We've been asked for a soft robotic simulator of the left heart by hospital research labs that try out mitral repairs and train surgeons. It's a soft ventricle and atrium with working valves, pumping mock blood round a closed loop on a bench. The ventricle has to move like a real one: squeeze, shorten by at least 10 mm and twist by at least 15 degrees, with those motions set separately. The atrium needs its own timing. They want to turn a healthy mitral valve into a leaking, prolapsed one while it runs. Aim for 60 mL a beat at 30 to 60 beats a minute, against an arterial pressure they can set between 70 and 110 mmHg, and a filling pressure of 17 to 25 mmHg, as in a failing heart.

It has to stand on a bench 1,000 mm wide and 800 mm deep, under cupboards 900 mm up, leads and drain hose aside. Two people carry it, so 60 kg at most. A camera films the ventricle from the front and from above, so keep that view clear. If the loop's litre and a half gets out, it stays on the stand and off the electrics. The labs have two 12 V, 138 Ah batteries in series, so 24 V, and about 100 W on average. Their computer sends analogue commands. Their loop hose is 19 x 25 mm silicone and their small fittings are Luer lock to ISO 80369-7. Nobody should be able to get a finger into the drives, and there has to be a stop button.

We'll make about 5 a year and I'd like each to cost us under €14,000, so nothing that needs production tooling. We have a general prototype shop for metal, plastics, rubber and wood, with printing and electronics benches, and the usual outside suppliers for castings, mouldings, sheet work, gears, grinding and plating.

---

**What a beat asks of the wall**

At 110 mmHg (14.7 kPa) and 60 mL, a beat does 0.9 J of work on the blood. That is little. The hard part is to spread it over a wall that must narrow, shorten and twist.

I take a 1 mm silicone membrane, 46 mm across at rest, and put the muscles outside it. Each muscle is a latex tube in a close-wound steel coil, 3.2 mm over the coil. Water pushed in can only make it longer; drawn out, rubber and coil pull it short. The coil's bore is about 2.5 mm, or 4.9 mm², so water at 14 bar stretches a muscle with about 6.8 N, the most it can pull with as the water leaves.

Seven hoops stand 7 mm apart. At the start of systole each must hold 0.0147 MPa x 27 mm x 7 mm = 2.8 N. The pull falls as a hoop shortens, so the pressure at the end of the stroke needs a test.

**Choices that set the layout**

| Question | Taken | Alternative | Why it loses |
|---|---|---|---|
| Muscle lay | 12 helices each way, 7 hoops between | one set of helices and hoops | shortening and twist come in one fixed ratio |
| Working fluid | water | air | about 14 m of 1.6 mm bore line to one layer holds 28 mL; at 14 bar that takes some 390 mL of free air a beat |
| Pumps | five | one for all three ventricle layers | 7.6 mL a beat, from a 5 mL syringe, and no separate timing |
| Cylinder | stock 5 mL syringe, 12 mm bore | 10 mL, about 14.5 mm bore | 1.4 MPa x 165 mm² = 231 N, over the drive's rated 180 N |
| Motor | folded beside the screw | in line | with its board behind it the bed grows from 354 to about 440 mm; the deck overhead is 412 mm deep |
| Pumps' place | under the deck | behind the heart | 643 + 354 = 997 mm deep, on an 800 mm bench |

The stock syringe also serves the cost aim: it replaces a honed cylinder, rod and seals, and is thrown away when worn.

**Keeping 31 muscles in their lanes**

Eighty-four guide pins stand on the membrane, twelve in each of seven rings. Each has three eyes, 4.1 mm apart in height, for inner helix, hoop and outer helix. The helices' feed ends pass through the base flange; their knotted ends are potted in a silicone apex seal. The hoops close on themselves.

The hoops' share of their beat is about 1.85 mL. Over seven hoops of 4.9 mm² that is 54 mm each, or 54 / 2π = 8.6 mm of radius. The rest of the stroke swells the feed lines.

**A mitral valve that can be made ill**

Two papillary muscles, 10 mm apart, run from the apex towards the mitral leaflets, with four cords each. They have their own pump, since they must also make up for the apex's travel: 15 mm for 3.35 mm of plunger. If the plunger stops 1.1 mm short in systole, the tips stay 1.1 x 15 / 3.35 = 5 mm nearer the valve, the cords go slack and the leaflets can prolapse. They lie in the blood, so gathered fabric takes the place of steel.

The aortic valve sits in a bulb in the outlet, on a three-post crown printed with one half. The 16 mm aortic root sets the flow area, 2 cm².

**Five pumps, one design**

A millimetre of plunger moves 0.113 mL.

| Channel | Beat | Volume | Between stops |
|---|---|---|---|
| Inner helices | 20 mm | 2.3 mL | 26 mm |
| Hoops | 22 mm | 2.5 mL | 26 mm |
| Outer helices | 25 mm | 2.8 mL | 29 mm |
| Atrium | 7 mm | 0.8 mL | 11 mm |
| Papillary pair | 3.35 mm | 0.4 mL | 6 mm |

- **Force:** 14 bar x 113 mm² = 158 N. Through a 4 mm lead at 90% that is 0.11 N m at the screw, and through the 30 to 20 belt about 0.17 N m at the motor, which gives 0.2.
- **Speed:** 85 mm/s needs 1,275 rpm at the screw and 850 at the motor, which is rated 1,100.
- **Structure:** the current limit allows 250 N. The syringe lies 26 mm above the screw, so the carriage sees 6.5 N m of tilt, to be confirmed against the rail bought. The pusher's foot passes it on; across the line of its front screw holes 41 x 5 mm of aluminium is left: 6,500 / 172 = 38 MPa.
- **Bearings:** two 608s at the driven end take the thrust.
- **Overpressure:** a shut stopcock lets the syringe reach 22 bar, or 2.2 x 6.5 / 1 = 14 MPa in its polycarbonate wall. Relief valves on the manifolds open at 18 bar for the ventricle and 12 bar for the other two.

The pumps differ in the spacers under their stops, the switch and relief settings, and the number of outlets on the manifold. Inductive switches trip at least 0.5 mm past the beat, ahead of padded stops.

**Arterial pressure and filling pressure**

Two 100 mm acrylic vessels hang on tall posts. One traps about a litre of air for compliance; the other is the reservoir. A graduated needle valve between them opens from 8 to 31 mm² in six turns. It takes up the arterial pressure less the filling pressure. At a discharge factor of 0.62, 1.8 L/min at 110 - 17 = 93 mmHg needs about 10 mm², and 3.6 L/min at 70 - 25 = 45 mmHg about 28 mm², so the range is covered; further turns open it wider still. A check valve above it opens at 0.2 bar (150 mmHg). At 0.25 bar the chamber's lid is pushed up with 0.025 x 6,650 = 166 N, or 42 N on each of four M5 studs.

With 80 mm of water in it, the reservoir's water level stands 241 mm above the ventricle's axis: 17.7 mmHg.

**Where the water goes when it gets out**

A spill tray under the frame and a 3 L drip pan under the heart cover the ground below the loop. Each pump has a splash plate between its wet end and its drive; one vented guard covers all drives and boards. The supply box stands at the dry left end. The feed lines sag over the pan, so drips fall off before they reach a manifold.

**Pieces, materials and processes at five a year**

| Pieces | Material | Process, and what it asks |
|---|---|---|
| Membranes, flange, valves, aorta, inlet | silicone | cast in simple moulds; thin walls peel off their cores |
| Guide pins | PA12 | sintered powder: three crossing eyes, no supports |
| Bulb, manifolds, papillary tips | resin | printed: tight, with inner passages |
| Pump blocks and pushers | aluminium 6061 | milled in three set-ups |
| Pump beds, motor plates | aluminium 6061 | laser-cut, drilled |
| Clamp forks | stainless 304 | laser-cut, tapped |
| Guard, splash plates | polycarbonate | routed, bent hot |
| Supply box | aluminium 5052 | laser-cut, folded |
| Controller boards | FR4 | etched, parts placed, varnished |
| Vessels | acrylic | sawn tube, laser-cut discs, cemented |
| Spill tray | ABS | vacuum-formed over one plug, with draft |
| Frame | aluminium 6063 | stock 30 x 30 profile, sawn |
| Deck, base board, shelf | plywood | sawn, drilled, painted |

Bought: motors, ball screws, rails, bearings, syringes, stopcocks, relief valves, hoses, clamps, loop valves, fan and switchgear.

**Hoses and cables**

The loop hose stretches over barbed tails of 24.6 mm at the heart, is clamped on plain 20 mm tails at the vessels, and bends no tighter than R75. Feed lines are 3.2 x 1.6 mm polyurethane, tied in bundles. Motor and switch cables stay under the guard.

**Building and servicing it**

1. Cast the soft parts. Bind in the papillary muscles and pot the apex round the helices' ends.
2. Thread the pins on from the free ends, add the hoops, then bond mitral valve, ventricle, aorta, atrium and inlet.
3. Build each pump on its bed. The ball nut is tightened only once the bearings hold the screw in line.
4. Screw pumps and supply box to the shelf; fit deck, guard, tray and frame.
5. Hang the vessels, set down the heart, connect and bleed at the stopcocks.

The guard slides out to the back after two screws and a plug. The pan pulls out to the front.

**Against the brief**

| Target | Verdict |
|---|---|
| Shorten 10 mm, twist 15° | laid out for 13 mm and 21°; to be tested |
| Separate motions, atrium's own timing | timing met: the atrium has its own pump. The ventricle's three layers are driven separately, but one wall couples them; to be tested |
| Prolapse while running | laid out for 5 mm of slack; to be tested |
| 60 mL a beat at up to 110 mmHg | about 70 mL from the wall's travel; to be tested |
| 30 to 60 a minute | 30 met on plunger speed: 25 mm in 0.8 s is 31 mm/s. At 60, 25 mm in 0.4 s averages 63 of 85 mm/s and leaves 0.1 s each to speed up and to brake; to be tested |
| 70 to 110 mmHg arterial | valve areas cover it from 1.8 to 3.6 L/min; to be tested |
| 17 to 25 mmHg filling | met at rest: 70 to 179 mm of water in a 230 mm vessel; while running, to be tested |
| 1,000 x 800 x 900 mm | met: 900 x 725 x 809 mm |
| 60 kg | estimated 45 kg dry, batteries apart; to be weighed |
| Clear view of the ventricle | missed in part: the vessels stand behind, but the atrium's feed line crosses above the apex, and the two papillary lines pass in front of the left flank. The atrium's line must go round behind the base flange, and the papillary pair come to the apex aslant from below, as one is rooted above the other; the room behind the flange and over the heart plate, and what the camera still sees of the lines, have to be tried |
| Spill held | met on volume: pan 3 L, tray over 4 L; spray from a loose hose, and the seal of the tray's screw holes, to be tested |
| 24 V, 100 W | 24 V met; 4 A mean is 96 W, to be tested |
| Analogue commands, Luer, 19 x 25 hose | met: both plugs of the pressure line have turning collars that lock on lugs at their ports, as a plain Luer only pushes on |
| Fingers, stop button | met: slots of 5 mm and corner gaps under 11 mm, against a 12 mm test finger; latching button cuts all five. The guard's two screws are captive and need a 4 mm key, as hand-turned ones would let it come off with the drives live |
| €14,000 | not costed; served by stock syringes, one pump design and no production tooling. The parts list and shop hours must be priced before release |

Trade-offs I accept:

- The reservoir shares its height with the chamber, so filling cannot go much below 15 mmHg. A healthy 6 to 12 is out of reach.
- The feed lines' swelling takes over half of the inner layer's stroke.
- Nothing holds the plungers without power: the heart contracts, slowed by the shorted motors.
- Nineteen screws pierce the spill tray and rely on silicone under their brackets. That stays open until the screwed-down tray has been filled and found dry beneath.
- The muscles are made by hand.
- The bulb's halves are glued, so a worn aortic valve is changed together with its bulb.

The model that follows still has the three lines across the camera's view. We won't release the simulator until they are moved.

design.py (build123d, millimetres) builds the pieces and their assembly, and ends with product, the parts list, where each made piece names the folder of its shop programs. Its other words: bodies: what moves as one, the first standing still; joins: how the copies of a body hold; joints: a tree, each at 0 in the pose drawn; stops: copies that meet at the end of a range; couples: gears, screws, belts and cables; cables: drawn only; order: each copy with the way it comes from, and how far; show: about six seconds of the product at work; slings: cloth or cord fast to two bodies; bends: pressed aside as the other moves; limbs: a latch, tab or flap that bends as part of its piece; yearly: how many are made in a year; spec: the ratings, loads, sizes and flows of such a product; drives: what moves each axis; tolerances: datums, sizes and fits that matter, by piece. Part 1 of 4:

FILE: design.py
"""Soft robotic left heart simulator: a silicone heart with hydraulic filament muscles, its circulation loop and five syringe pumps."""

import math

from build123d import *


# ---- Stand and frame
PROFILE, SLOT, LIP = 30, 8.2, 2.1  # 30 x 30 profile, slot 8
SLOT_CHAMBER, SLOT_SHOULDER, SLOT_DEPTH, PROFILE_R = 16.5, 4.8, 9, 2
CORE_D, CORE_THREAD, CORE_TAP = 6.8, 8, 24
CORNER_VOID, CORNER_VOID_AT = 3.2, 11.5
FOOT_D, FOOT_H = 20, 8
STAND_X = (-450, 450)
SHELF_Y, SHELF_T = (-100, 625), 18
DECK_Y, DECK_T, DECK_TOP = (213, 625), 40, 228
BASE_Y, BASE_T = (229, 625), 25
BASE_TOP = DECK_TOP + BASE_T
SHELF_TOP = FOOT_H + SHELF_T
LEGS = [(x, y) for x in (-430, 430) for y in (255, 600)]
FEET = [(x, y) for x in (-400, 400) for y in (-65, 230, 590)]
TRAY_CENTRE, TRAY_L, TRAY_W, TRAY_H = (0, 430), 824, 364, 22
TRAY_T, TRAY_WALL, TRAY_RIM_T, TRAY_RIM, TRAY_R, TRAY_DRAFT = 3, 2.6, 2.3, 13, 12, 8  # the sheet thins as it is drawn
TRAY_FLOOR = BASE_TOP + TRAY_T
PAN_CENTRE, PAN_L, PAN_W = (110, 75), 600, 320  # on the shelf, under all of the heart plate that the tray leaves; it holds 3 L, twice the loop's fill
RAIL_TOP, BEARER_TOP, ARM_TOP = (TRAY_FLOOR + n * PROFILE for n in (1, 2, 3))
RAIL_X, RAIL_Y = (-368, -223, -78, 83, 240, 341), (260, 600)
ARM_X, ARM_Y = RAIL_X[3:5], (12, 420)
BEARER_Y, CROSS_RAIL_Y = (290, 405), 413
SIDE_POSTS = [(RAIL_X[0], 446), (RAIL_X[1], 340), (RAIL_X[1], 520)]
POST_X, POST_Y = (RAIL_X[2], RAIL_X[5]), 420
CROSS_BEAM_X, CROSS_BEAM_Z = -120, 389
FRONT_BEAM_L, SIDE_POST_L, POST_L, END_CAP_T = 220, 300, 488, 3  # tops of the posts
BRACKET, BRACKET_W, BRACKET_T, GUSSET_T, BRACKET_SLOT = 30, 28, 4, 2.5, 12
PLATE_W, PLATE_L, PLATE_T, PLATE_TURN = 320, 325, 4, -3
PLATE_TOP = ARM_TOP + PLATE_T

# ---- Ventricle; s runs from the flange's front face to the apex
HEART_X, HEART_Y = 207, 85
FILAMENT, FILAMENT_BORE, FEED_LINE = 3.2, 1.6, 3.2  # over the coil of 0.356 wire; the latex tube 3.2 x 1.6 is stretched thin to be drawn in
MEMBRANE, LEAFLET = 1, 0.7
FLANGE_D, FLANGE_T, FLANGE_LIP = 86, 6, 2
COLLAR_D, COLLAR_H, COLLAR_WALL, SEAM_BEAD = 56, 4, 2, 2
OUTER_HOLES_R, INNER_HOLES_R, HOLES_AT = 38.5, 33.5, 101
MITRAL_AT, MITRAL_D, MITRAL_SPIGOT = (11.5, 2), 28, 32
AORTIC_AT, AORTIC_D, AORTIC_SPIGOT, SPIGOT_H = (-17.5, 2), 16, 19, 5
WALL_R, SHOULDER_S, BELLY_S, APEX_S = 23, 13, 20, 70
COLUMNS, RING_S, PINS_AT = 12, (15, 22, 29, 36, 43, 50, 57), 93
PIN_W, PIN_T, EYE_D, EYES = 5.2, 3, 3.5, (2.6, 6.7, 10.8)  # inner, middle and outer layer on a 13.4 mm pin
HELIX = 50  # the eyes are turned alike on every pin; the helices run from 40 degrees at the base to nearly 60 at the apex
SEAL_S, SEAL_R, SEAL_END = 62, 17, 86
POTTED = {"inner layer": (0.25, (17.2, 60.5), (11.6, 67)), "outer layer": (-0.25, (19, 65.5), (10, 70.5))}  # columns past the last pin; radius and s, from and to
STUB_D, STUB_L, STUB_S, STUB_DROOP, STUB_OUT, STUB_BEAD = 12, 15, 80, 42, 3, 1.5
HOOP_JOINTS, HOOP_LAP = (230, 200, 170, 230, 200, 230, 260), 6  # degrees round the ventricle
PAPILLARY_Y, PAPILLARY_S, PAPILLARY_ROOT_S = 5, 40, 72.5
PAPILLARY_CUT_L, STRETCHED_BORE = 22, 2.5  # the latex tube before it is bound in, and its bore as it sits
SHEATH_D, SHEATH_ROOT_D, SHEATH_WALL, SHEATH_FOLDS, FOLD_PITCH = 6.8, 4, 0.37, 12, 2  # the folds pay out 17
TIP_D, TIP_L, TIP_SOCKET, TIP_EYE, BINDING_D, BINDING_L = 5.6, 8, 3, 2.6, 4.8, 3
NIPPLE_D, NIPPLE_L, NIPPLE_BORE, NIPPLE_HUB_D, NIPPLE_CORNER = 2, 5.5, 1, 4, 2.5  # barbed elbow for tube of 1.6 bore
LEAFLET_L, LEAFLET_EDGE, LEAFLET_SHIFT, LEAFLET_ROOT, LEAFLET_GAP, LEAFLET_RIM = 18, 22, -11, 6, 0.3, 3  # the lips lie shut as moulded
CUSP_D, CUSP_L, CUSP_LIP, CUSP_ROOT, CUSP_GAP, CUSP_TURNS = 26, 14, 3, 4, 0.3, (0, 120, 240)
CROWN_BORE, CROWN_POST_W = 22, 2  # the stent inside the aortic valve
CUSP_FLANGE_D, CUSP_FLANGE_T, CUSP_SQUEEZE = 51, 2.5, 0.5

# ---- The beat: each plunger's way from the pose as drawn, in systole and in diastole; a millimetre is 0.113 mL.
# A metre of feed line, polyurethane 3.2 x 1.6, swells by 0.1 mL at 10 bar.
BEATS = {
    "inner layer": (-11, 9),  # 0.8 mL go into the muscles, and 1.45 into their lines
    "outer layer": (-14, 11),  # 1.6 and 1.2
    "middle layer": (-12, 10),  # 1.85 and 0.65
    "atrium": (-3, 4),  # 0.7 and 0.1
    "papillary muscles": (-1.6, 1.75),  # 0.24 and 0.14
}
NARROWING = (8, 10.5, 11, 11, 10, 8, 5.5)  # radial travel of each ring of pins: 60 to 82 mm across
SHORTENING, TWIST, ATRIAL_SWING = 13, -21, 5  # as the outer helix shortens it turns the apex anticlockwise, seen from the apex
PAPILLARY_TRAVEL = 15  # it makes up for the apex's travel, and leaves the chordae 2 slack in diastole
LEAFLET_SHUT, LEAFLET_AJAR, LEAFLET_OPEN, CUSP_OPEN = 0, 10, 35, 15

# ---- Atrium and inlet; t runs along their axis from the knee of the neck
ATRIUM_LEAD, ATRIUM_BEND_R, ATRIUM_HEADING = 15, 22, 44
ATRIUM_ROWS = [(17, 10), (24, 21), (30, 36), (32, 52), (30.5, 68), (26, 80), (21.5, 88)]  # radius, t
INLET_T, INLET_D, INLET_L, INLET_WALL, INLET_SPIGOT = 93, 43, 58, 2.5, 5
BRANCH_AT, BRANCH_ANGLE, BRANCH_D, BRANCH_L, BRANCH_SLEEVE, BRANCH_BLEND = 31, 108, 33, 38, (21, 55), 2
STRIP_T, STRIP_H, STRIP_ENDS = 2, 6.4, (25, 90)
STRIP_HOLES = range(30, 87, 7)
STRIP_ANGLES = (30, 220, 150)  # far, lower and near strip
LOOP_HOLES = [(0, 1, 2), (1, 2, 3), (2, 3, 4), (4, 5, 6), (5, 6, 7), (6, 7, 8)]  # the hole that each loop takes in each strip
LOOP_JOINT, LOOP_LAP, LASHING_D, LASHING_TURNS = 208, 4.5, 0.5, 5  # degrees round the atrium; the lap, and the thread that binds it
PAD_L, PAD_H, PAD_T, PAD_AT, PAD_OUT = 80, 23.5, 25, 138, 2

# ---- Aorta and outlet; t runs along their axis from the knee of the aorta
AORTA_LEAD, AORTA_BEND_R, AORTA_HEADING, AORTA_RISE = 16, 15, 158, 29
AORTA_WALL, AORTA_FLARE, AORTA_END = 1.5, (12, 30), 64
NECK_D, NECK_BORE, NECK_L = 28, 22, 56
BULB_T, BULB_D, BULB_WALL, BULB_LAP, BULB_BAND = 100, 54, 3, 4, 5
CLAMP_D, CLAMP_W, CLAMP_T, CLAMPS_AT = 33, 12, 0.7, (54, 148)  # worm-drive clamp DIN 3017, 25 to 40
COVER_NECK_L, SLEEVE_L = 34, 20
HOSE_D, HOSE_BORE, HOSE_BEND_R, CUFF_D, CUFF_L, CUFF_RIDGE = 25, 19, 75, 29, 24, 0.6  # 3/4 inch silicone hose, stretched over 1 inch tails
BARB_D, BARB_ROOT, BARB_BORE, BARB_L, BARB_GRIP = 24, 22, 17, 28, 0.6
TAP_T, TAP_L, TAP_PORT_H, PLUG_H = 204, 72, 17, 5.5
ELBOW_AT, ELBOW_LEG, ELBOW_LEAN = 70, 50, -12
CLAMP_TURNS, TAP_TURN = (30, 236), 265

# ---- Compliance chamber and reservoir
# Both are filled 80 high. The chamber keeps a litre of air, 1.2 mL/mmHg; at 0.25 bar the reservoir still stands 12 above its outlet
VESSEL_D, VESSEL_WALL, VESSEL_H, VESSEL_FLANGE, VESSEL_FLANGE_T, VESSEL_PCD = 100, 4, 230, 130, 10, 115
VESSEL_REACH, PORT_Z, BYPASS_Z, PORT_D, PORT_WALL, PORT_L, PORT_DROOP = 90, 30, 75, 20, 2, 36, 10
PORT_TURNS = {"Vessel tube": (0, -122), "Reservoir tube": (-90, -23)}  # to the valves, and to the heart
GASKET_T, GASKET_SQUEEZE, LID_STUDS, STUD_L = 3, 0.9, 4, 35
DRAIN_R, DRAIN_THREAD, DRAIN_PITCH, DRAIN_TURNS, VENT_D = 38, 12, 1.5, (165, 330), 6
WASHER_D, WASHER_BORE, WASHER_T = 24, 8.4, 2  # large washer ISO 7093, 8
PORT_CUFF_D = HOSE_D + 1
COCK_L, COUPLING_D, COUPLING_L = 90, 20, 36
VALVE_L, VALVE_D, VALVE_BODY_L, VALVE_BORE, VALVE_CRANK, VALVE_SCREW_PITCH = 110, 34, 46, 14, 12, 25
# The needle's cone leaves 8 to 31 mm2 over its first six turns: at 3 L/min, 140 and 60 mmHg lie a turn and a half apart
SEAT_D, SEAT_T, GALLERY_D, GALLERY_L, NEEDLE_D, NEEDLE_TIP_D, NEEDLE_L = 13, 4, 18, 40, 12.6, 11.4, 12
SPINDLE_D, SPINDLE_PITCH, NEEDLE_LIFT, NEEDLE_SET = 14, 2, 30, 4
BONNET_D, BONNET_L, THIMBLE_D, THIMBLE_LIP, THIMBLE_CAP, THIMBLE_TICKS = 26, 60, 36, 25, 10, 20
BRIDGE_W, BRIDGE_T, BRIDGE_SCREW_TURNS = 86, 6, (160, 200)  # from the drain

# ---- Syringe pump; x runs along the screw from the drive block's front face, z up from the bed
CHANNELS, STROKE = tuple(BEATS), 44
PORTS = (12, 12, 7, 1, 2)
LOOP_BAR, BYPASS_BAR = 0.25, 0.2
# The ventricle's muscles may work up to 14 bar, and reach about 11 at the stops; the others reach 9. A relief valve set 10% low still stays shut
RELIEF_BARS = dict(zip(CHANNELS, (18, 18, 18, 12, 12)))
SPACERS = dict(zip(CHANNELS, ((18, 0), (15, 0), (18, 0), (18, 15), (20, 18))))  # under the rear and front stop; they leave 2.9, 3.3, 2.9, 1.2 and 0.7 mL
FILLS = {channel: round((STROKE + rear - front - sum(BEATS[channel])) / 2) for channel, (rear, front) in SPACERS.items()}  # each beat lies midway between its stops
PUMP_X, PUMP_Y, PUMP_PITCH = -170, 478, 112  # all under the deck and the spill tray
BED_X, BED_Y, BED_T = (-116, 238), (-32, 78), 6
BED_SCREWS = [(-36, 71), (-36, -24), (198, 71), (198, -24)]
DOWEL_D, DOWEL_L, DOWEL_Y, DOWEL_DEPTH, DIAMOND_PLAY, DIAMOND_GRIP = 3, 8, 21.5, 6, 0.04, 0.02
SCREW_Z, SYRINGE_Z = 36, 62
GUIDE_L, GUIDE_W, GUIDE_H, GUIDE_X, GUIDE_PITCH = 85, 12, 8, 43.5, 25  # miniature profile rail 12
RUNNER_L, RUNNER_W, RUNNER_H, RUNNER_HOLES, RUNNER_TAP = 34.7, 27, 13, (15, 20), 3.5
BALL_SCREW_D, LEAD, BALL_THREAD_L, JOURNAL_D, DRIVE_END_D = 10, 4, 106, 8, 5  # ball screw 10 x 4
THREAD_SPARE = 1  # the lock nut's thread runs on under the rear bearing, so that the nut clamps the inner rings
LOCK_NUT_L, NUT_D, NUT_L, NUT_FLANGE_D, NUT_FLANGE_W, NUT_FLANGE_T, NUT_PCD = 6, 26, 34, 46, 28, 10, 36
BEARING_D, BEARING_W, BEARING_SHOULDER, BEARING_LAND = 22, 7, 18, (12.5, 12.6)  # two 608
BLOCK_W, DRIVE_BLOCK_T, DRIVE_BLOCK_H, BLOCK_SCREW_Y, KEY_HOLE = 52, 16, 58, 13, 5
PLATE_SCREWS = [(y, SCREW_Z + z) for y in (-17, 17) for z in (-15, 15)]
BUFFER_Y, BUFFER_D, BUFFER_L, BUFFER_PAD, SWITCH_D, SWITCH_L = 19, 10, 22, 6, 8, 48
OVERRUN = 1.5  # the pad gives 1.3 mm to a carriage at full speed; without power the shorted motor lets it back at 20 mm/s
# Each switch trips 0.5 or more past the beat, and so far before its pad that the drive stops in time; the papillary pump runs slowly
SENSING, TRIPS = 3, dict(zip(CHANNELS, (1.5, 1.5, 1.5, 1.5, 0.75)))
CARRIAGE_W, CARRIAGE_T, CARRIAGE_TOP, CARRIAGE_FOOT_L, CARRIAGE_FOOT_T = 48, 12, 72, 22, 5
CARRIAGE_X = BUFFER_L + NUT_FLANGE_T  # at the rear end of the whole stroke
HOLDER_X, HOLDER_T = CARRIAGE_X + STROKE + CARRIAGE_T + BUFFER_L, 12
BARREL_D, BARREL_BORE, BARREL_L, BARREL_FLANGE_W, BARREL_FLANGE_T = 14, 12, 58, 24, 2  # 5 mL syringe
THUMB_D, THUMB_T, BARREL_END = 16, 2, 1.5
FORK_SQUEEZE = 0.05  # the forks seat on their blocks, and just nip flange and thumb disc
POCKET = THUMB_T - FORK_SQUEEZE
BARREL_X = HOLDER_X + POCKET - BARREL_FLANGE_T
LUER_D, LUER_TAPER, LUER_L, LUER_IN, LUER_SOCKET, LUER_HUB, LUER_LUGS, HUB_L = 4, 0.06, 9, 5, 7.5, 6.7, 7.8, 8  # Luer lock, ISO 80369-7
LUG_W, LUG_T = 3.4, 1.2
NUT_BORE = NUT_D + 0.5  # the nut finds the screw's line before it is screwed tight
BARREL_SLOT, FLANGE_POCKET, THUMB_POCKET = BARREL_D + 0.2, BARREL_FLANGE_W + 0.5, THUMB_D + 0.5
FORK_W, FORK_H, FORK_T, FORK_SLOT, FORK_SCREW_Y = 48, 20, 3, 9, 18
MOTOR_D, GEARBOX_L, MOTOR_L, ENCODER_L, MOTOR_SHAFT_D, MOTOR_SHAFT_L = 36, 26.5, 57, 14, 8, 20
MOTOR_BOSS_D, MOTOR_PCD, MOTOR_PLATE_T, MOTOR_PLATE_H, BELT_TAKE_UP = 22, 28, 4, 44, 1.5
BELT_PITCH, BELT_W, BELT_TEETH, MOTOR_TEETH, SCREW_TEETH, MOTOR_Y = 2, 6, 79, 30, 20, 53.9  # GT2, 158 long
PULLEY_X, PULLEY_HUB_D, PULLEY_HUB_L, PULLEY_FACE, PULLEY_L = -23, 16, 7, 7, 16
STOPCOCK_D, STOPCOCK_W, STOPCOCK_PLUG_D, STOPCOCK_ARM, STOPCOCK_BORE = 10, 12, 7, 16, 2.5
STOPCOCK_X = BARREL_X + BARREL_L + LUER_L - LUER_IN + STOPCOCK_ARM
MANIFOLD_X, MANIFOLD_Z = STOPCOCK_X + STOPCOCK_ARM + HUB_L, SYRINGE_Z - 10
MANIFOLD_D, MANIFOLD_L, MANIFOLD_PORT_R, MANIFOLD_SCREW_Y, MANIFOLD_FOOT_T, MANIFOLD_TAKE_UP = 32, 18, 9, 20, 5, 5
PLENUM_D, PLENUM_X, PLENUM_T = 22.4, 6, 2
RELIEF_Z, RELIEF_THREAD, RELIEF_L, RELIEF_FLATS, RELIEF_TAIL, BUSH_D, BUSH_L = MANIFOLD_Z - 3, 5, 22, 8, 5, 8, 5
SPLASH_X, SPLASH_H, SPLASH_FOOT, SPLASH_SLOT = 156, 73, 24, BARREL_D + 1
BOARD_AT, BOARD_X, BOARD_Y, BOARD_T, BOARD_R, BOARD_MARGIN, STANDOFF_H = (-74, 35), (-64, 40), (-22, 38), 1.6, 2, 4, 8
PLUGS = {"motor": (-58, 0), "supply": (-23, 16.8), "rear switch": (-22, -17), "front switch": (-9, -17), "command": (22, -17)}

# ---- Guard over the drives and boards, against fingers and drips; syringe tips, stopcocks and manifolds stand outside it
GUARD_W, GUARD_H, GUARD_T, GUARD_R, GUARD_FOOT, WIRE_WAY = 300, 105, 3, 3, 26, 9
GUARD_LEFT, GUARD_RIGHT = PUMP_X + BED_Y[0] - WIRE_WAY - GUARD_T, PUMP_X + (len(CHANNELS) - 1) * PUMP_PITCH + BED_Y[1] + 2 + GUARD_T
GUARD_L, GUARD_AT = GUARD_RIGHT - GUARD_LEFT, ((GUARD_LEFT + GUARD_RIGHT) / 2, PUMP_Y - SPLASH_X - GUARD_T + GUARD_W / 2)
APRON_Z = BED_T + SPLASH_H + 1
GUARD_SCREWS = [(side * (GUARD_L / 2 + 15), 45 - GUARD_W / 2) for side in (-1, 1)]
VENTS, VENT_PITCH, VENT_W, VENT_H, VENT_Z = 30, 18, 5, 40, 70
# The fan blows down between the ventricle's three drives and their boards; at half its free flow, 100 W warm the air by 7 K
FAN_AT, FAN_SIDE, FAN_T, FAN_FLANGE, FAN_PITCH, FAN_HOLE = (-105, 40), 80, 25, 4, 71.5, 4.3
FAN_BORE, FAN_HUB, FAN_STRUT, FAN_BLADES = 76.4, 35, 3, 7
GRILLE_SLOTS, GRILLE_WEB, FAN_SOCKET_Z, FAN_SOCKET_THREAD = 9, 3, 88, 12
INSERT_D, INSERT_L, INSERT_PILOT, KNURL_D, KNURL_H = 10, 10, 7.5, 20, 11.5
GUARD_SCREW_L, SCREW_COLLAR_D, SCREW_COLLAR_H = 20, 12, 8  # the screw reaches 9 into the shelf, and springs up clear of it when undone

# ---- Supply panel, at the dry end of the shelf
PANEL_AT, PANEL_W, PANEL_L, PANEL_H, PANEL_T, PANEL_FOOT, PANEL_R = (-380, 15), 130, 170, 80, 2, 18, 2
PANEL_PLAY, PANEL_EAVE, SENSOR_LEAD_D = 0.4, 3, 3.5
PANEL_SCREWS = [(x, y * (PANEL_L / 2 + 11)) for x in (-40, 40) for y in (-1, 1)]
PANEL_TOP_UNITS = {"Stop button": (0, -52, 22), "Start button": (0, 0, 22), "Isolator": (28, 45, 22), "Fuse holder": (-28, 45, 12)}  # x, y, thread
PANEL_BACK_UNITS = {"Battery socket": (-28, 32, 20), "Signal socket": (28, 32, 12), "Cable gland": (-12, 56, 12), "Fan gland": (12, 56, 12)}  # x, z, thread
GLANDS = {"supply": (-30, 26, 5.4), "command": (20, 42, 3)}  # in the base's right wall: y, z, size of their five cables
GLAND_THREAD, GLAND_H, GLAND_PCD = 25, 30, 11
TERMINALS, TERMINAL_PITCH, TERMINAL_AT = 8, 10, (-34, -5)
FLOOR_UNITS = {"Power relay": ((4, 38), (28, 28, 25)), "Precharge resistor": ((6, -68), (48, 10, 10))}  # place, size
TAB_L, TAB_W, TAB_T = 16, 12, 2

LEAD_IN = 0.5
CLEAR = {3: 3.4, 4: 4.5, 5: 5.5, 6: 6.6, 8: 9}  # clearance holes
PILOT, WOOD_SCREW_D, WOOD_SCREW_CLEAR, COUNTERSINK = 3.6, 4.8, 5.5, {4: 9, 8: 18}
ABOVE, BELOW = (Align.CENTER, Align.CENTER, Align.MIN), (Align.CENTER, Align.CENTER, Align.MAX)
AHEAD, BEHIND = (Align.MIN, Align.CENTER, Align.MIN), (Align.MAX, Align.CENTER, Align.MIN)
X, Y, Z = Vector(1, 0, 0), Vector(0, 1, 0), Vector(0, 0, 1)


def sin(degrees):
    return math.sin(math.radians(degrees))


def cos(degrees):
    return math.cos(math.radians(degrees))


def polar(r, degrees, z=0):
    return Vector(r * cos(degrees), r * sin(degrees), z)


def at(origin, z_dir=Z, x_dir=None):
    """A place whose z points along z_dir."""
    return Location(Plane(origin=origin, z_dir=z_dir) if x_dir is None else Plane(origin, x_dir, z_dir))


def half_section(*corners):
    """A section of (radius, z) corners, to be revolved about z."""
    with BuildSketch(Plane.XZ) as section:
        Polygon(*corners, align=None)
    return section.sketch


def ring(outside, bore, plane=Plane.XY):
    with BuildSketch(plane) as section:
        Circle(outside / 2)
        Circle(bore / 2, mode=Mode.SUBTRACT)
    return section.sketch


def luer_radius(from_tip):
    return (LUER_D + LUER_TAPER * from_tip) / 2


def luer_socket():
    """The hollow of a female Luer, with its mouth at z = 0."""
    with BuildPart() as socket:
        Cone(luer_radius(LUER_IN - LUER_SOCKET), luer_radius(LUER_IN), LUER_SOCKET, align=BELOW)
        Cylinder(1.25, 2 * LUER_SOCKET, align=BELOW)
    return socket.part


def luer_lugs():
    """The two lugs of a female Luer lock, with its mouth at z = 0."""
    with BuildPart() as lugs:
        Cylinder(LUER_LUGS / 2, LUG_T, align=BELOW)
        Box(2 * LUER_LUGS, LUG_W, LUG_T, align=BELOW, mode=Mode.INTERSECT)
    return lugs.part


def luer_lock():
    """A male Luer in its lock collar, from z = 0 up."""
    with BuildPart() as lock:
        extrude(ring(LUER_LUGS + 2.6, LUER_LUGS + 0.2), LUER_L - 2)
        Cone(luer_radius(LUER_L), luer_radius(0), LUER_L, align=ABOVE)
        Cylinder(LUER_LUGS / 2 + 1.3, 1, align=BELOW)
    return lock.part


def knee(outside, bore, lead, angle, radius, end):
    """A tube that comes in over lead, bends through angle at the origin and leaves along z."""
    way = Vector(sin(angle), 0, cos(angle))
    with BuildPart() as tube:
        with BuildLine() as path:
            FilletPolyline(-way * lead, (0, 0, 0), (0, 0, end), radius=radius)
        sweep(ring(outside, bore, Plane.XY.offset(end)), path.wire())
    return tube.part


def wall_point(s):
    """The ventricle's outer face at s, and its outward normal, in the plane y = 0."""
    past = max(s - BELLY_S, 0) / (APEX_S - BELLY_S)
    across = math.sqrt(1 - past**2)
    return Vector(WALL_R * across, 0, s), Vector(across / WALL_R, 0, past / (APEX_S - BELLY_S)).normalized()


def atrium_line(inset=0):
    """The atrium's outline from neck to cuff, in the plane of its sketch."""
    with BuildLine() as outline:
        Spline(*[(r - inset, t) for r, t in ATRIUM_ROWS], tangents=((0.4, 1), (-0.5, 1)))
    return outline.edge()


def atrium_radius(t):
    return atrium_line().find_intersection_points(Axis((0, t, 0), X))[0].X


# ---------------------------------------------------------------- The heart


def make_cardiac_skeleton():
    with BuildPart() as skeleton:
        with Locations((0, 0, -FLANGE_T)):
            Cylinder(FLANGE_D / 2, FLANGE_T + FLANGE_LIP, align=ABOVE)
        fillet(skeleton.edges().filter_by(GeomType.CIRCLE), 1.2)
        Cone(FLANGE_D / 2 - 2.5, FLANGE_D / 2 - 1.5, FLANGE_LIP, align=ABOVE, mode=Mode.SUBTRACT)
        extrude(ring(COLLAR_D, COLLAR_D - 2 * COLLAR_WALL), COLLAR_H)
        for centre, bore, spigot in ((MITRAL_AT, MITRAL_D, MITRAL_SPIGOT), (AORTIC_AT, AORTIC_D, AORTIC_SPIGOT)):
            with Locations((*centre, 0)):
                Cylinder(spigot / 2, FLANGE_T + SPIGOT_H, align=BELOW)
                Cylinder(bore / 2, FLANGE_T + SPIGOT_H, align=BELOW, mode=Mode.SUBTRACT)
        for radius in (OUTER_HOLES_R, INNER_HOLES_R):
            with PolarLocations(radius, COLUMNS, HOLES_AT):
                Hole(FILAMENT / 2, FLANGE_T)
    return skeleton.part


def ventricle_section(inset):
    """Half the section of all that lies inset within the ventricle's outer face."""
    cuff, wall = COLLAR_D / 2 + MEMBRANE - inset, WALL_R - inset
    with BuildSketch(Plane.XZ) as section:
        with BuildLine():
            Polyline((0, APEX_S - inset), (0, 0), (cuff, 0), (cuff, COLLAR_H + (MEMBRANE - inset) / 2))
            Spline((cuff, COLLAR_H + (MEMBRANE - inset) / 2), (wall, SHOULDER_S - inset / 2), tangents=((0, 1), (0, 1)))
            Line((wall, SHOULDER_S - inset / 2), (wall, BELLY_S))
            EllipticalCenterArc((0, BELLY_S), wall, APEX_S - BELLY_S - inset, start_angle=0, arc_size=90)
        make_face()
    return section.sketch


def make_ventricle_membrane():
    with BuildPart() as ventricle:
        revolve(ventricle_section(0), Axis.Z)
        Cone(COLLAR_D / 2 + MEMBRANE + SEAM_BEAD, COLLAR_D / 2 + MEMBRANE / 2, SEAM_BEAD, align=ABOVE)  # the bead of its seam
        revolve(ventricle_section(MEMBRANE), Axis.Z, mode=Mode.SUBTRACT)
        with Locations(*[(0, side * PAPILLARY_Y, APEX_S) for side in (-1, 1)]):
            Hole(SHEATH_ROOT_D / 2, APEX_S - BELLY_S)
    return ventricle.part


def make_guide_pin():
    """Three eyes, each turned to its layer: z points out of the wall, x round the ventricle, y to the apex."""
    with BuildPart() as pin:
        planes = [Plane((0, 0, z), Z.cross(polar(1, lay)), polar(1, lay)) for z, lay in zip(EYES, (HELIX, 0, -HELIX))]
        for plane in planes:
            with BuildSketch(plane):
                RectangleRounded(PIN_W, PIN_W, PIN_W / 2 - 0.1 if plane is planes[-1] else 0.6)
            extrude(amount=PIN_T / 2, both=True)
        with BuildSketch(*planes):
            Circle(EYE_D / 2)
        extrude(amount=PIN_W, both=True, mode=Mode.SUBTRACT)
    return pin.part


STUB_SEAT = Plane((0, 0, STUB_S), X, (0, -sin(STUB_DROOP), cos(STUB_DROOP))).offset(STUB_OUT)
PAPILLARY_FEED_S = PAPILLARY_ROOT_S + NIPPLE_CORNER


def potted_end(layer, column):
    """The last stretch of a helical filament, beyond its last pin in this column; it runs into the apex seal."""
    past, *ends = POTTED[layer]
    return [polar(r, PINS_AT + (column - (len(RING_S) - 1) / 2 + past) * 360 / COLUMNS, s) for r, s in ends]


def seal_hollow(run_on=2):
    """What is potted: the ventricle's tip, the 24 helices' knotted ends, the papillary muscles' roots with their elbows and lines, and the stub."""
    with BuildPart() as hollow:
        revolve(ventricle_section(0), Axis.Z)
        for layer in POTTED:
            ends = [potted_end(layer, column) for column in range(COLUMNS)]
            with Locations(*[at(end, start - end) for start, end in ends]):
                Cylinder(FILAMENT / 2, (ends[0][0] - ends[0][1]).length + run_on, align=ABOVE)
        with Locations(*[(0, side * PAPILLARY_Y, PAPILLARY_ROOT_S) for side in (-1, 1)]):
            Cylinder(BINDING_D / 2, PAPILLARY_ROOT_S - SEAL_S, align=BELOW)
            Cylinder(NIPPLE_HUB_D / 2, NIPPLE_CORNER + NIPPLE_HUB_D / 2, align=ABOVE)
            with Locations(at((0, 0, NIPPLE_CORNER), -X)):
                Cylinder(FEED_LINE / 2, SEAL_R + run_on, align=ABOVE)
        with Locations(STUB_SEAT):
            add(make_apex_stub())
    return hollow.part


def seal_dome():
    with BuildPart() as dome:
        with BuildSketch(Plane.XZ):
            with BuildLine():
                Polyline((0, SEAL_END), (0, SEAL_S), (SEAL_R, SEAL_S))
                Spline((SEAL_R, SEAL_S), (SEAL_R - 1.2, SEAL_S + 7), (SEAL_R - 7.5, SEAL_END - 6), (0, SEAL_END), tangents=((-0.05, 1), (-1, 0.1)))
            make_face()
        revolve(axis=Axis.Z)
    return dome.part


def make_apex_seal():
    with BuildPart() as seal:
        add(seal_dome())
        add(seal_hollow(), mode=Mode.SUBTRACT)
    return seal.part


def make_apex_stub():
    r = STUB_D / 2
    with BuildPart() as stub:
        with BuildSketch(Plane.XZ):
            with BuildLine():
                Polyline((r - 2, STUB_L), (0, STUB_L), (0, 0), (r - 0.5, 0))
                Spline((r - 0.5, 0), (r + 0.1, 2), (r + STUB_BEAD, 4.5), (r, 7), (r + 0.4, 9.5), (r - 0.6, 12), (r - 2, STUB_L))  # a bead of sealant swells its root
            make_face()
        revolve(axis=Axis.Z)
    return stub.part


def mitral_funnel(wall):
    """The way through the mitral valve, from the annulus to the slit between the leaflets, widened by wall."""
    bore, out = MITRAL_D / 2 - 1.5, wall / cos(30)
    with BuildPart() as funnel:
        with BuildSketch():
            Circle(bore + out)
        with BuildSketch(Plane.XY.offset(LEAFLET_L)):
            with Locations((LEAFLET_SHIFT, 0)):
                Ellipse(LEAFLET_EDGE / 2 + out, LEAFLET_GAP / 2 + out)
        loft(ruled=True)
        Cylinder(bore, FLANGE_T, align=BELOW)
    return funnel.part


def make_mitral_valve():
    with BuildPart() as valve:
        add(mitral_funnel(2 * LEAFLET))  # the free edges are twice as thick, where the chordae are bonded in
        split(bisect_by=Plane.XY.offset(LEAFLET_L - LEAFLET_RIM))
        Cylinder(MITRAL_D / 2, FLANGE_T, align=BELOW)
        add(mitral_funnel(LEAFLET))
        add(mitral_funnel(0), mode=Mode.SUBTRACT)
        with Locations((0, 0, LEAFLET_ROOT)):  # the commissures part the two leaflets
            Box(2 * MITRAL_D, LEAFLET_GAP, LEAFLET_L, align=ABOVE, mode=Mode.SUBTRACT)
    return valve.part


def third(inset, z=0):
    """A third of the plane at z, about +x, with both its edges set in."""
    tip = inset / sin(60)
    with BuildSketch(Plane.XY.offset(z)) as sector:
        Polygon((tip, 0), *[polar(2 * CUSP_D, turn) + X * tip for turn in (-60, 60)], align=None)
    return sector.sketch


def cusp_form(wall):
    """A tube that is pinched to three upright slits, each of which ends short of a post in its rim; widened by wall."""
    lip = third(CUSP_GAP / 2 + 1.2 * wall, CUSP_L)
    with BuildPart() as form:
        Cylinder(CUSP_D / 2 + wall, CUSP_L + CUSP_LIP, align=ABOVE)
        for turn in CUSP_TURNS:
            valley, slope = lip.rotate(Axis.Z, turn), polar(CUSP_D / 2 + 1, turn, -CUSP_L)
            extrude(valley, CUSP_LIP, dir=Z, mode=Mode.SUBTRACT)
            extrude(valley, slope.length, dir=slope, mode=Mode.SUBTRACT)
        extrude(ring(2 * CUSP_D, CROWN_BORE - 2 * LEAFLET, Plane.XY.offset(CUSP_L)), CUSP_LIP, mode=Mode.SUBTRACT)
        with BuildSketch():
            with PolarLocations(CUSP_D / 2, len(CUSP_TURNS), 60):
                Rectangle(CUSP_D / 2, CROWN_POST_W + 2 * wall)
            add(ring(CUSP_D + 2 * wall, CROWN_BORE - 2 * wall), mode=Mode.INTERSECT)
        extrude(amount=CUSP_L + CUSP_LIP - LEAFLET + wall)
    return form.part


def make_aortic_valve():
    """One piece, pulled over the bulb's crown: the cusps lie on its scallops, and their commissures hang in pockets on its posts.
    Flow spreads them to 2 cm2, the bore of the aortic root; back pressure lays their lips together. The flange seals the bulb's halves."""
    with BuildPart() as valve:
        Cylinder(CUSP_FLANGE_D / 2 + 0.05, CUSP_FLANGE_T, align=ABOVE)
        add(cusp_form(LEAFLET))
        add(cusp_form(0), mode=Mode.SUBTRACT)
    return valve.part


def valve_crown():
    """The stent of the aortic valve: a scalloped ring that rises to three posts."""
    with BuildPart() as crown:
        add(cusp_form(0))
        Cylinder(CROWN_BORE / 2, CUSP_L + CUSP_LIP, align=ABOVE, mode=Mode.SUBTRACT)
    return crown.part


SHEATH_L = PAPILLARY_ROOT_S - PAPILLARY_S
PAPILLARY_TUBE_L = SHEATH_L + TIP_SOCKET


def make_papillary_tube():
    """Drawn as it sits: between tip and barb it is stretched to twice its length, and the water holds it out against the sheath.
    The beat takes that stretch from 1.5 to 2.6, so it still pulls with 3 N in systole."""
    end, stem, wide = PAPILLARY_TUBE_L - NIPPLE_L, FILAMENT_BORE / 2, STRETCHED_BORE / 2
    bore = [(stem, PAPILLARY_TUBE_L), (stem, end), (wide, end - 1), (wide, TIP_SOCKET + 1), (stem, TIP_SOCKET), (stem, 0)]
    with BuildPart() as tube:
        revolve(half_section((FILAMENT / 2, 0), (FILAMENT / 2, PAPILLARY_TUBE_L), *bore), Axis.Z)
    return tube.part


def make_papillary_sheath():
    """Fabric sleeve, pushed into folds: it lets the tube grow longer, and not wider. It covers the tube from the tip to the elbow."""
    outside = [((SHEATH_D if n % 2 else SHEATH_ROOT_D) / 2, n * FOLD_PITCH / 2) for n in range(2 * SHEATH_FOLDS + 1)] + [(SHEATH_ROOT_D / 2, SHEATH_L)]
    with BuildPart() as sheath:
        revolve(half_section(*outside, *[(r - SHEATH_WALL, z) for r, z in reversed(outside)]), Axis.Z)
    return sheath.part


def make_papillary_elbow():
    """Its barbs point down z into the muscle, and along -x into the feed line."""
    stem = FILAMENT_BORE / 2
    barb = half_section((0, 0), (stem, 0), (stem, NIPPLE_L - 2), (NIPPLE_D / 2, NIPPLE_L - 2), (stem - 0.1, NIPPLE_L), (0, NIPPLE_L))
    with BuildPart() as elbow:
        Cylinder(NIPPLE_HUB_D / 2, NIPPLE_CORNER + NIPPLE_HUB_D / 2, align=ABOVE)
        with Locations(at((0, 0, NIPPLE_CORNER), -X)):
            Cylinder(FEED_LINE / 2, NIPPLE_CORNER, align=ABOVE)
        for root in (at((0, 0, 0), -Z), at((-NIPPLE_CORNER, 0, NIPPLE_CORNER), -X)):
            revolve(root * barb, root.z_axis)
        with Locations(at((0, 0, NIPPLE_CORNER + 0.8), -Z)):
            Cylinder(NIPPLE_BORE / 2 + 0.05, 2 * NIPPLE_L, align=ABOVE, mode=Mode.SUBTRACT)
        with Locations(at((0, 0, NIPPLE_CORNER), -X)):
            Cylinder(NIPPLE_BORE / 2, 2 * NIPPLE_L, align=ABOVE, mode=Mode.SUBTRACT)
    return elbow.part


def make_thread_binding():
    with BuildPart() as binding:
        extrude(ring(BINDING_D, SHEATH_ROOT_D), -BINDING_L)
    return binding.part


def make_papillary_tip():
    """Tube and sheath are glued to it; it shuts the muscle's end."""
    with BuildPart() as tip:
        Cylinder(TIP_D / 2, TIP_L, align=BELOW)
        fillet(tip.edges().group_by(Axis.Z)[0], 1.5)
        Hole(FILAMENT / 2 + 0.03, TIP_SOCKET)
        with Locations(at((0, 0, TIP_EYE - TIP_L), X)):  # eye for the chordae
            Cylinder(0.8, TIP_D, mode=Mode.SUBTRACT)
    return tip.part


def make_atrium_membrane():
    (neck_r, neck_t), (cuff_r, cuff_t) = ATRIUM_ROWS[0], ATRIUM_ROWS[-1]
    with BuildPart() as atrium:
        with BuildSketch(Plane.XZ):
            with BuildLine():
                add([atrium_line(), atrium_line(MEMBRANE)])
                Line((neck_r, neck_t), (neck_r - MEMBRANE, neck_t))
                Polyline((cuff_r, cuff_t), (cuff_r, INLET_T), (cuff_r - MEMBRANE, INLET_T), (cuff_r - MEMBRANE, cuff_t))
            make_face()
        revolve(axis=Axis.Z)
        add(knee(2 * neck_r, MITRAL_SPIGOT, ATRIUM_LEAD, 90 - ATRIUM_HEADING, ATRIUM_BEND_R, neck_t))
        with Locations((0, 0, INLET_T - 0.7 * SEAM_BEAD)):
            Torus(cuff_r + 0.4, 0.6 * SEAM_BEAD)  # the bead of its seam with the inlet
    return atrium.part


def make_atrial_strip():
    """Stands on edge along the atrium: x is the radius, y runs along the axis."""
    first, last = STRIP_ENDS
    with BuildPart() as strip:
        with BuildSketch() as outline:
            with BuildLine():
                foot = atrium_line().trim(*(atrium_line().param_at_point((atrium_radius(t), t)) for t in (first, last - 2.5)))
                crest = Spline(*[foot @ (n / 6) + Vector((foot % (n / 6)).Y, -(foot % (n / 6)).X) * STRIP_H for n in range(7)])
                add(foot)
                Line(foot @ 0, crest @ 0)
                Line(foot @ 1, crest @ 1)
            make_face()
            fillet([v for v in outline.vertices() if min((Vector(v) - crest @ end).length for end in (0, 1)) < 0.01], 2)
            with Locations(*[strip_hole(t) for t in STRIP_HOLES]):
                Circle(FILAMENT / 2, mode=Mode.SUBTRACT)
        extrude(amount=STRIP_T / 2, both=True)
    return strip.part


def strip_hole(t):
    foot = Vector(atrium_radius(t - 2), t - 2)
    along = atrium_line().tangent_at(atrium_line().param_at_point(foot))
    return foot + Vector(along.Y, -along.X) * STRIP_H / 2


BRANCH = Plane((0, 0, BRANCH_AT), Y, (sin(BRANCH_ANGLE), 0, cos(BRANCH_ANGLE)))


def make_inlet_cylinder():
    """Shut at its far end; the flow comes in by the side branch."""
    with BuildPart() as inlet:
        Cylinder(INLET_D / 2, INLET_L, align=ABOVE)
        fillet(inlet.edges().group_by(Axis.Z)[-1], 1)
        Cylinder(INLET_D / 2 - MEMBRANE, INLET_SPIGOT, align=BELOW)
        with Locations(BRANCH):
            Cylinder(BRANCH_D / 2, BRANCH_L, align=ABOVE)
        fillet(inlet.edges().filter_by(GeomType.BSPLINE), BRANCH_BLEND)
        with Locations(BRANCH):
            Cylinder(CUFF_D / 2, BRANCH_L, align=ABOVE, mode=Mode.SUBTRACT)
        with Locations((0, 0, INLET_L - INLET_WALL)):
            Cylinder(INLET_D / 2 - INLET_WALL, INLET_L + INLET_SPIGOT, align=BELOW, mode=Mode.SUBTRACT)
    return inlet.part


AORTA_WAY = polar(cos(AORTA_RISE), AORTA_HEADING, sin(AORTA_RISE))
AORTA_BEND = AORTA_WAY.get_angle(Y)


def make_aorta():
    root, (start, wide) = AORTIC_SPIGOT / 2, AORTA_FLARE
    with BuildPart() as aorta:
        with BuildSketch(Plane.XZ):
            with BuildLine():
                for near, far in ((root, NECK_D / 2), (root + AORTA_WALL, CLAMP_D / 2)):
                    Spline((near, start), (far, wide), tangents=((0, 1), (0, 1)))
                Line((root, start), (root + AORTA_WALL, start))
                Polyline((NECK_D / 2, wide), (NECK_D / 2, AORTA_END), (CLAMP_D / 2, AORTA_END), (CLAMP_D / 2, wide))
            make_face()
        revolve(axis=Axis.Z)
        add(knee(AORTIC_SPIGOT + 2 * AORTA_WALL, AORTIC_SPIGOT, AORTA_LEAD, AORTA_BEND, AORTA_BEND_R, start))
    return aorta.part


def bulb_half(bore, length):
    """A half of the valve bulb, from its equator up to the end of its neck."""
    with BuildPart() as half:
        for ball, neck, blend, mode in ((BULB_D, NECK_D + BARB_GRIP, 9, Mode.ADD), (BULB_D - 2 * BULB_WALL, bore, 12, Mode.SUBTRACT)):
            with BuildSketch(Plane.XZ) as section:
                Circle(ball / 2)
                Rectangle(neck, 2 * length)
                Rectangle(BULB_D, length, align=(Align.MIN, Align.MIN), mode=Mode.INTERSECT)
                fillet([v for v in section.vertices() if abs(v.X - neck / 2) < 0.01 and v.Y < BULB_D / 2], blend)
            revolve(axis=Axis.Z, mode=mode)
        chamfer(half.edges().group_by(Axis.Z)[-1].sort_by(SortBy.RADIUS)[-1], 1)
    return half.part


def make_bulb_seat_half():
    with BuildPart() as half:
        add(bulb_half(NECK_BORE, NECK_L))
        with Locations((0, 0, BULB_LAP)):
            Cylinder(BULB_D / 2 - 1.5, BULB_WALL, align=ABOVE)  # the valve's seat
        Cylinder(BULB_D / 2 - 1.5, BULB_LAP, align=ABOVE, mode=Mode.SUBTRACT)
        Cylinder(CROWN_BORE / 2, BULB_LAP + BULB_WALL, align=ABOVE, mode=Mode.SUBTRACT)
        with Locations(at((0, 0, BULB_LAP), -Z, X)):
            add(valve_crown())
    return half.part


def make_bulb_cover_half():
    spigot, bore, reach = BULB_D / 2 - 1.6, CUSP_FLANGE_D / 2 - 3.5, BULB_LAP - CUSP_FLANGE_T + CUSP_SQUEEZE
    with BuildPart() as half:
        add(bulb_half(BARB_BORE, COVER_NECK_L))
        revolve(barb_section(COVER_NECK_L + BARB_L), Axis.Z)
        extrude(ring(BULB_D, BULB_D - BULB_WALL), BULB_BAND)  # the band beside the seam
        revolve(half_section((bore, -reach), (spigot - 0.4, -reach), (spigot, 0.4 - reach), (spigot, 4), (bore + 1.5, 4), (bore, 0)), Axis.Z)
    return half.part


def make_foam_pad():
    with BuildPart() as pad:
        with BuildSketch():
            SlotOverall(PAD_L, PAD_H)
        extrude(amount=PAD_T)
    return pad.part


# ---------------------------------------------------------------- The circulation loop


def barb_section(tip):
    """A hose tail with three barbs that ends at z = tip."""
    peak, step = (BARB_D + BARB_GRIP) / 2, BARB_L / 4
    teeth = [corner for n in (3, 2, 1) for corner in ((BARB_ROOT / 2, tip - n * step), (peak, tip - n * step), (peak, tip - n * step + 2))]
    return half_section((BARB_BORE / 2, tip - BARB_L), (BARB_ROOT / 2, tip - BARB_L), *teeth, (BARB_ROOT / 2 - 0.5, tip), (BARB_BORE / 2, tip))


def make_inlet_elbow():
    with BuildPart() as elbow:
        add(knee(BARB_D, BARB_BORE, ELBOW_LEG - BARB_L, 90, BARB_D / 2 + 1, ELBOW_LEG - BARB_L))
        revolve(barb_section(ELBOW_LEG), Axis.Z)
        revolve(barb_section(ELBOW_LEG).rotate(Axis.Y, -90), Axis.X)
    return elbow.part


def make_tap_connector():
    with BuildPart() as connector:
        revolve(barb_section(TAP_L / 2), Axis.Z)
        mirror(about=Plane.XY)
        Cylinder(BARB_D / 2 + 1, TAP_L - 2 * BARB_L)
        with Locations(at((0, 0, 0), X)):  # female Luer port
            Cylinder(LUER_HUB / 2, TAP_PORT_H, align=ABOVE)
        with Locations(at((TAP_PORT_H, 0, 0), X)):
            add(luer_lugs())
            add(luer_socket(), mode=Mode.SUBTRACT)
        Cylinder(BARB_BORE / 2, TAP_L, mode=Mode.SUBTRACT)
    return connector.part


def make_luer_plug():
    """Its collar turns, and locks on the port's lugs."""
    inner, outer, low = LUER_LUGS / 2 + 0.1, LUER_LUGS / 2 + 1.3, 2 - LUER_IN
    with BuildPart() as plug:
        cone = [(luer_radius(along) + 0.02, along - LUER_IN) for along in (0, LUER_SOCKET)]
        collar = [(inner, cone[1][1]), (inner, low), (outer, low), (outer, PLUG_H - 1)]
        revolve(half_section((0.8, -LUER_IN), *cone, *collar, (FEED_LINE / 2, PLUG_H), (0.8, PLUG_H)), Axis.Z)
    return plug.part


def make_neck_sleeve():
    """It saves the soft hose from the clamp's band."""
    with BuildPart() as sleeve:
        extrude(ring(CLAMP_D, CUFF_D), SLEEVE_L)
    return sleeve.part


def ridges(*places):
    """The outline of a stretched hose where barbs show through it."""
    return [corner for z in sorted(places) for corner in ((CUFF_D / 2, z - 2), (CUFF_D / 2 + CUFF_RIDGE, z - 0.6), (CUFF_D / 2 + CUFF_RIDGE, z + 0.6), (CUFF_D / 2, z + 2))]


BARB_CRESTS = [n * BARB_L / 4 - 1 for n in (1, 2, 3)]  # from the tail's tip


def make_inlet_sleeve():
    """A short hose, stretched over all three barbs of the elbow and bonded into the inlet's branch."""
    length = BRANCH_SLEEVE[1] - BRANCH_SLEEVE[0]
    with BuildPart() as sleeve:
        revolve(half_section((BARB_D / 2, 0), (CUFF_D / 2, 0), *ridges(BARB_CRESTS[-1], length - 4), (CUFF_D / 2, length), (BARB_D / 2, length)), Axis.Z)
    return sleeve.part


LINK_HOSE_T = BULB_T + COVER_NECK_L + 0.5


def make_link_hose():
    """A short hose as it sits, stretched over the tails of the bulb and the tap connector."""
    near, far = BULB_T + COVER_NECK_L + BARB_L - LINK_HOSE_T, TAP_T - TAP_L / 2 - LINK_HOSE_T
    end = far + BARB_L - 0.5
    outside, inside = ([(d / 2, near - 3), (d / 2 - 1, near + 1), (d / 2 - 1, far - 1), (d / 2, far + 3)] for d in (CUFF_D, BARB_D))
    with BuildPart() as hose:
        revolve(half_section((BARB_D / 2, 0), (CUFF_D / 2, 0), *outside, *ridges(*[far + z for z in BARB_CRESTS]), (CUFF_D / 2, end), (BARB_D / 2, end), *reversed(inside)), Axis.Z)
    return hose.part


def cuff_section(outside, bore, barbs=()):
    """A hose's end, stretched over a tail from z = 0 to CUFF_L and back to size 8 further on."""
    return half_section((bore / 2, 0), (outside / 2, 0), *ridges(*barbs), (outside / 2, CUFF_L), (HOSE_D / 2, CUFF_L + 8), (HOSE_BORE / 2, CUFF_L + 8), (bore / 2, CUFF_L))

def loop_hose(tail, port, leads, through=()):
    """A hose as it hangs from a barbed tail to a vessel's port, drawn about the first; leads are from each cuff to the nearest corner of its path."""
    far = tail.inverse() * port
    ends = [place * Pos(0, 0, CUFF_L + 8) for place in (Location(), far)]
    first, last = (point(end, 0, 0, lead) for end, lead in zip(ends, leads))
    with BuildPart() as hose:
        with BuildLine() as path:
            FilletPolyline(ends[0].position, first, *[point(tail.inverse(), p) for p in through], last, ends[1].position, radius=HOSE_BEND_R)
        sweep(ring(HOSE_D, HOSE_BORE, Plane(ends[0])), path.wire())
        revolve(cuff_section(CUFF_D, BARB_D, [CUFF_L - z for z in BARB_CRESTS]), Axis.Z)
        revolve(far * cuff_section(PORT_CUFF_D, PORT_D - BARB_GRIP), far.z_axis)
    return hose.part


def make_inlet_hose():
    return loop_hose(INLET_TAIL, RESERVOIR_CUFFS[1], (8, 60), [(241, 204, 491)])


def make_outlet_hose():
    return loop_hose(OUTLET_TAIL, CHAMBER_CUFFS[1], (35, 70))


def make_valve_hose():
    with BuildPart() as hose:
        extrude(ring(PORT_CUFF_D, PORT_D - BARB_GRIP), (VESSEL_GAP - VALVE_L) / 2 - PORT_X - PORT_L + 2 * CUFF_L)
    return hose.part


def make_hose_clamp(hose):
    r = hose / 2 + CLAMP_T
    with BuildPart() as clamp:
        extrude(ring(2 * r, hose), CLAMP_W / 2, both=True)
        with PolarLocations(r, 30, 40, 280):  # the slots that the worm runs in
            Box(CLAMP_T, 1.2, CLAMP_W - 5, mode=Mode.SUBTRACT)
        with BuildSketch():  # the band's free tail
            with BuildLine():
                tail = RadiusArc((r + 0.6, -9), (r - 22, -r - 10), 27)
                offset(amount=CLAMP_T / 2)
            make_face()
        extrude(amount=CLAMP_W / 2 - 0.5, both=True)
        with Locations(*[at(tail @ (n / 10), Z, tail % (n / 10)) for n in range(3, 10)]):
            Box(1.2, 2 * CLAMP_T, CLAMP_W - 5, mode=Mode.SUBTRACT)
        with Locations((r + 1, 0, 0)):
            Box(3, 20, CLAMP_W + 2)
        with BuildSketch(Plane.XZ):  # worm housing
            with Locations((r + 5, 0)):
                Circle(4.6)
        extrude(amount=9, both=True)
        with BuildSketch(Plane.XZ.offset(9)):
            with Locations((r + 5, 0)):
                RegularPolygon(3.5, 6, major_radius=False)
        extrude(amount=6)
        with Locations((r + 5, -15, 0)):
            Box(9, 3, 1.2, mode=Mode.SUBTRACT)
        with Locations(at((r + 5, 9, 0), Y)):
            Cylinder(2.2, 2.5, align=ABOVE)
    return clamp.part


def make_cable_tie(bundle, width=3.6):
    with BuildPart() as tie:
        extrude(ring(bundle + 2, bundle), width / 2, both=True)
        with Locations((bundle / 2 + 2.6, 0, 0)):
            Box(4.6, 6.4, width + 2.6)
        fillet(tie.faces().sort_by(Axis.X)[-1].edges(), 0.6)
    return tie.part


PORT_X = VESSEL_D / 2 - VESSEL_WALL - 2
PORT_SEATS = {
    name: [at(polar(PORT_X, turn, z), polar(cos(droop), turn, -sin(droop))) for turn, z, droop in ((valves, PORT_Z, 0), (heart, PORT_Z, PORT_DROOP), (valves, BYPASS_Z, 0))]
    for name, (valves, heart) in PORT_TURNS.items()
}
STUDS = [polar(VESSEL_PCD / 2, (n + 0.5) * 360 / LID_STUDS) for n in range(LID_STUDS)]
BASE_HOLES = [polar(VESSEL_PCD / 2, turn) for turn in BRIDGE_SCREW_TURNS]


def make_vessel_tube(name):
    """The port to the heart droops toward its hose, so that air rises into the vessel."""
    with BuildPart() as tube:
        extrude(ring(VESSEL_D, VESSEL_D - 2 * VESSEL_WALL), VESSEL_H)
        with Locations(*PORT_SEATS[name]):
            Cylinder(PORT_D / 2 + 0.05, VESSEL_D / 4, mode=Mode.SUBTRACT)
    return tube.part


def make_vessel_port():
    with BuildPart() as port:
        extrude(ring(PORT_D, PORT_D - 2 * PORT_WALL), PORT_L)
    return port.part


def make_vessel_base():
    with BuildPart() as base:
        Cylinder(VESSEL_FLANGE / 2, VESSEL_FLANGE_T, align=ABOVE)
        with Locations((DRAIN_R, 0, VESSEL_FLANGE_T)):
            Hole(DRAIN_THREAD / 2)
        with Locations(*BASE_HOLES):
            Hole(CLEAR[4] / 2)
    return base.part


def make_vessel_collar():
    """Cemented round the tube's top; its tab hangs the vessel on the post."""
    with BuildPart() as collar:
        with BuildSketch() as outline:
            Circle(VESSEL_FLANGE / 2)
            Rectangle(VESSEL_REACH + PROFILE * 2 / 3, PROFILE * 2, align=(Align.MAX, Align.CENTER))
            fillet([v for v in outline.vertices() if v.X < 0], 10)
            Circle(VESSEL_D / 2 + 0.1, mode=Mode.SUBTRACT)
            with Locations((-VESSEL_REACH, 0)):
                Circle(CLEAR[8] / 2, mode=Mode.SUBTRACT)
        extrude(amount=VESSEL_FLANGE_T)
        with Locations(*STUDS):
            Hole(5 / 2)
    return collar.part


def vessel_cover(bore, thickness):
    with BuildPart() as cover:
        extrude(ring(VESSEL_FLANGE, bore), thickness)
        with Locations(*STUDS):
            Hole(CLEAR[5] / 2)
    return cover.part


def make_vessel_gasket():
    return vessel_cover(VESSEL_D - 2 * VESSEL_WALL, GASKET_T)


def make_vessel_lid():
    """It comes off by hand for filling and cleaning."""
    return vessel_cover(VENT_D, VESSEL_FLANGE_T)


def make_valve_bridge():
    """Lies on both vessels' bases: it carries the valve, and keeps the vessels from swinging on their posts."""
    with BuildPart() as bridge:
        with BuildSketch() as outline:
            Rectangle(VESSEL_GAP - 2 * BRIDGE_W * 0.4, BRIDGE_W)
            with GridLocations(VESSEL_GAP, 1, 2, 1):
                Circle(VESSEL_D / 2 + 1, mode=Mode.SUBTRACT)
            fillet(outline.vertices(), 1.5)
        extrude(amount=BRIDGE_T)
        with Locations(*BRIDGE_THREADS):
            Hole(4 / 2)
        with Locations(*VALVE_SCREWS):
            Hole(CLEAR[4] / 2)
    return bridge.part


def make_vent_plug():
    """Shuts in the air cushion that sets the loop's compliance."""
    with BuildPart() as plug:
        revolve(half_section((0, -8), (VENT_D / 2 - 0.3, -8), (VENT_D / 2 + 0.15, -6), (VENT_D / 2 + 0.15, 0), (5, 0), (5, 6), (0, 6)), Axis.Z)
    return plug.part


def make_drain_plug():
    with BuildPart() as plug:
        Cylinder(DRAIN_THREAD / 2, VESSEL_FLANGE_T - 1, align=ABOVE)
        Cylinder(8, 2, align=BELOW)
        Cylinder(4, 18, align=BELOW)
        with Locations((0, 0, -18)):
            Cylinder(6, 5, align=BELOW)
            with PolarLocations(6, 30):
                Box(0.6, 0.6, 5, rotation=(0, 0, 45), align=BELOW, mode=Mode.SUBTRACT)  # straight knurl
    return plug.part


def make_drain_cock():
    with BuildPart() as cock:
        Cylinder(DRAIN_THREAD / 2, VESSEL_FLANGE_T - 1, align=ABOVE)
        Cylinder(DRAIN_THREAD / 2, COCK_L + 8, align=BELOW)
        Cylinder(8, COCK_L - 3, align=BELOW)
        with BuildSketch(Plane.XY, Plane.XY.offset(13 - COCK_L)):
            RegularPolygon(9.5, 6, major_radius=False)
        extrude(amount=-10)
        with Locations(at((0, 0, -35), -Y)):
            Cylinder(4, 16, align=ABOVE)
        with Locations((0, -16, -35)):
            Box(26, 6, 8)
        Cylinder(4, 2 * COCK_L + 16, mode=Mode.SUBTRACT)
    return cock.part


def make_hose_coupling():
    r = COUPLING_D / 2
    with BuildPart() as coupling:
        outside = [(r - 2, 0), (r - 2, -8), (r, -9), (r, -13), (r - 1, -14), (r - 1, -20), (r, -21), (r, -COUPLING_L)]
        revolve(half_section((DRAIN_THREAD / 2, 0), *outside, (4, -COUPLING_L), (4, -10), (DRAIN_THREAD / 2, -10)), Axis.Z)
    return coupling.part


VALVE_FOOT, VALVE_SCREWS = PORT_Z - BRIDGE_T, [(side * VALVE_SCREW_PITCH / 2, 0) for side in (-1, 1)]
STEM = at((0, 0, 0), -Y, X)


def valve_shell():
    """A body between two plain hose tails, along x."""
    with BuildPart() as shell:
        with Locations(Rot(0, 90, 0)):
            Cylinder(PORT_D / 2, VALVE_L)
            Cylinder(VALVE_D / 2, VALVE_BODY_L)
    return shell.part


def make_resistance_valve_body():
    """The flow comes in from -x under the seat; the bonnet has a tick for each turn of the thimble."""
    side = [(GALLERY_D / 2, GALLERY_L / 2), (GALLERY_D / 2, SEAT_T / 2), (SEAT_D / 2, SEAT_T / 2)]
    bore = [(0, -GALLERY_L / 2), *[(r, -z) for r, z in side], *reversed(side), (SPINDLE_D / 2, GALLERY_L / 2), (SPINDLE_D / 2, BONNET_L), (0, BONNET_L)]
    with BuildPart() as body:
        add(valve_shell())
        Box(VALVE_SCREW_PITCH + 12, 20, VALVE_FOOT, align=BELOW)
        with Locations(*[at((x, y, -VALVE_FOOT), -Z) for x, y in VALVE_SCREWS]):
            Hole(4 / 2, 8)
        with Locations(STEM):
            Cylinder(BONNET_D / 2 + 2, VALVE_BODY_L + 2)
            Cylinder(BONNET_D / 2, BONNET_L, align=ABOVE)
            with Locations(*[(0, BONNET_D / 2, THIMBLE_LIP + lift) for lift in range(0, NEEDLE_LIFT + 1, SPINDLE_PITCH)]):
                Box(4, 0.8, 0.4, mode=Mode.SUBTRACT)
        revolve(STEM * half_section(*bore), STEM.z_axis, mode=Mode.SUBTRACT)
        for end in (-1, 1):
            with BuildLine() as passage:
                FilletPolyline((end * VALVE_L / 2, 0), (end * VALVE_BODY_L / 2, 0), (0, -end * VALVE_CRANK), radius=VALVE_BORE)
            with BuildSketch(Plane.YZ.offset(end * VALVE_L / 2)):
                Circle(VALVE_BORE / 2)
            sweep(path=passage.wire(), mode=Mode.SUBTRACT)
    return body.part
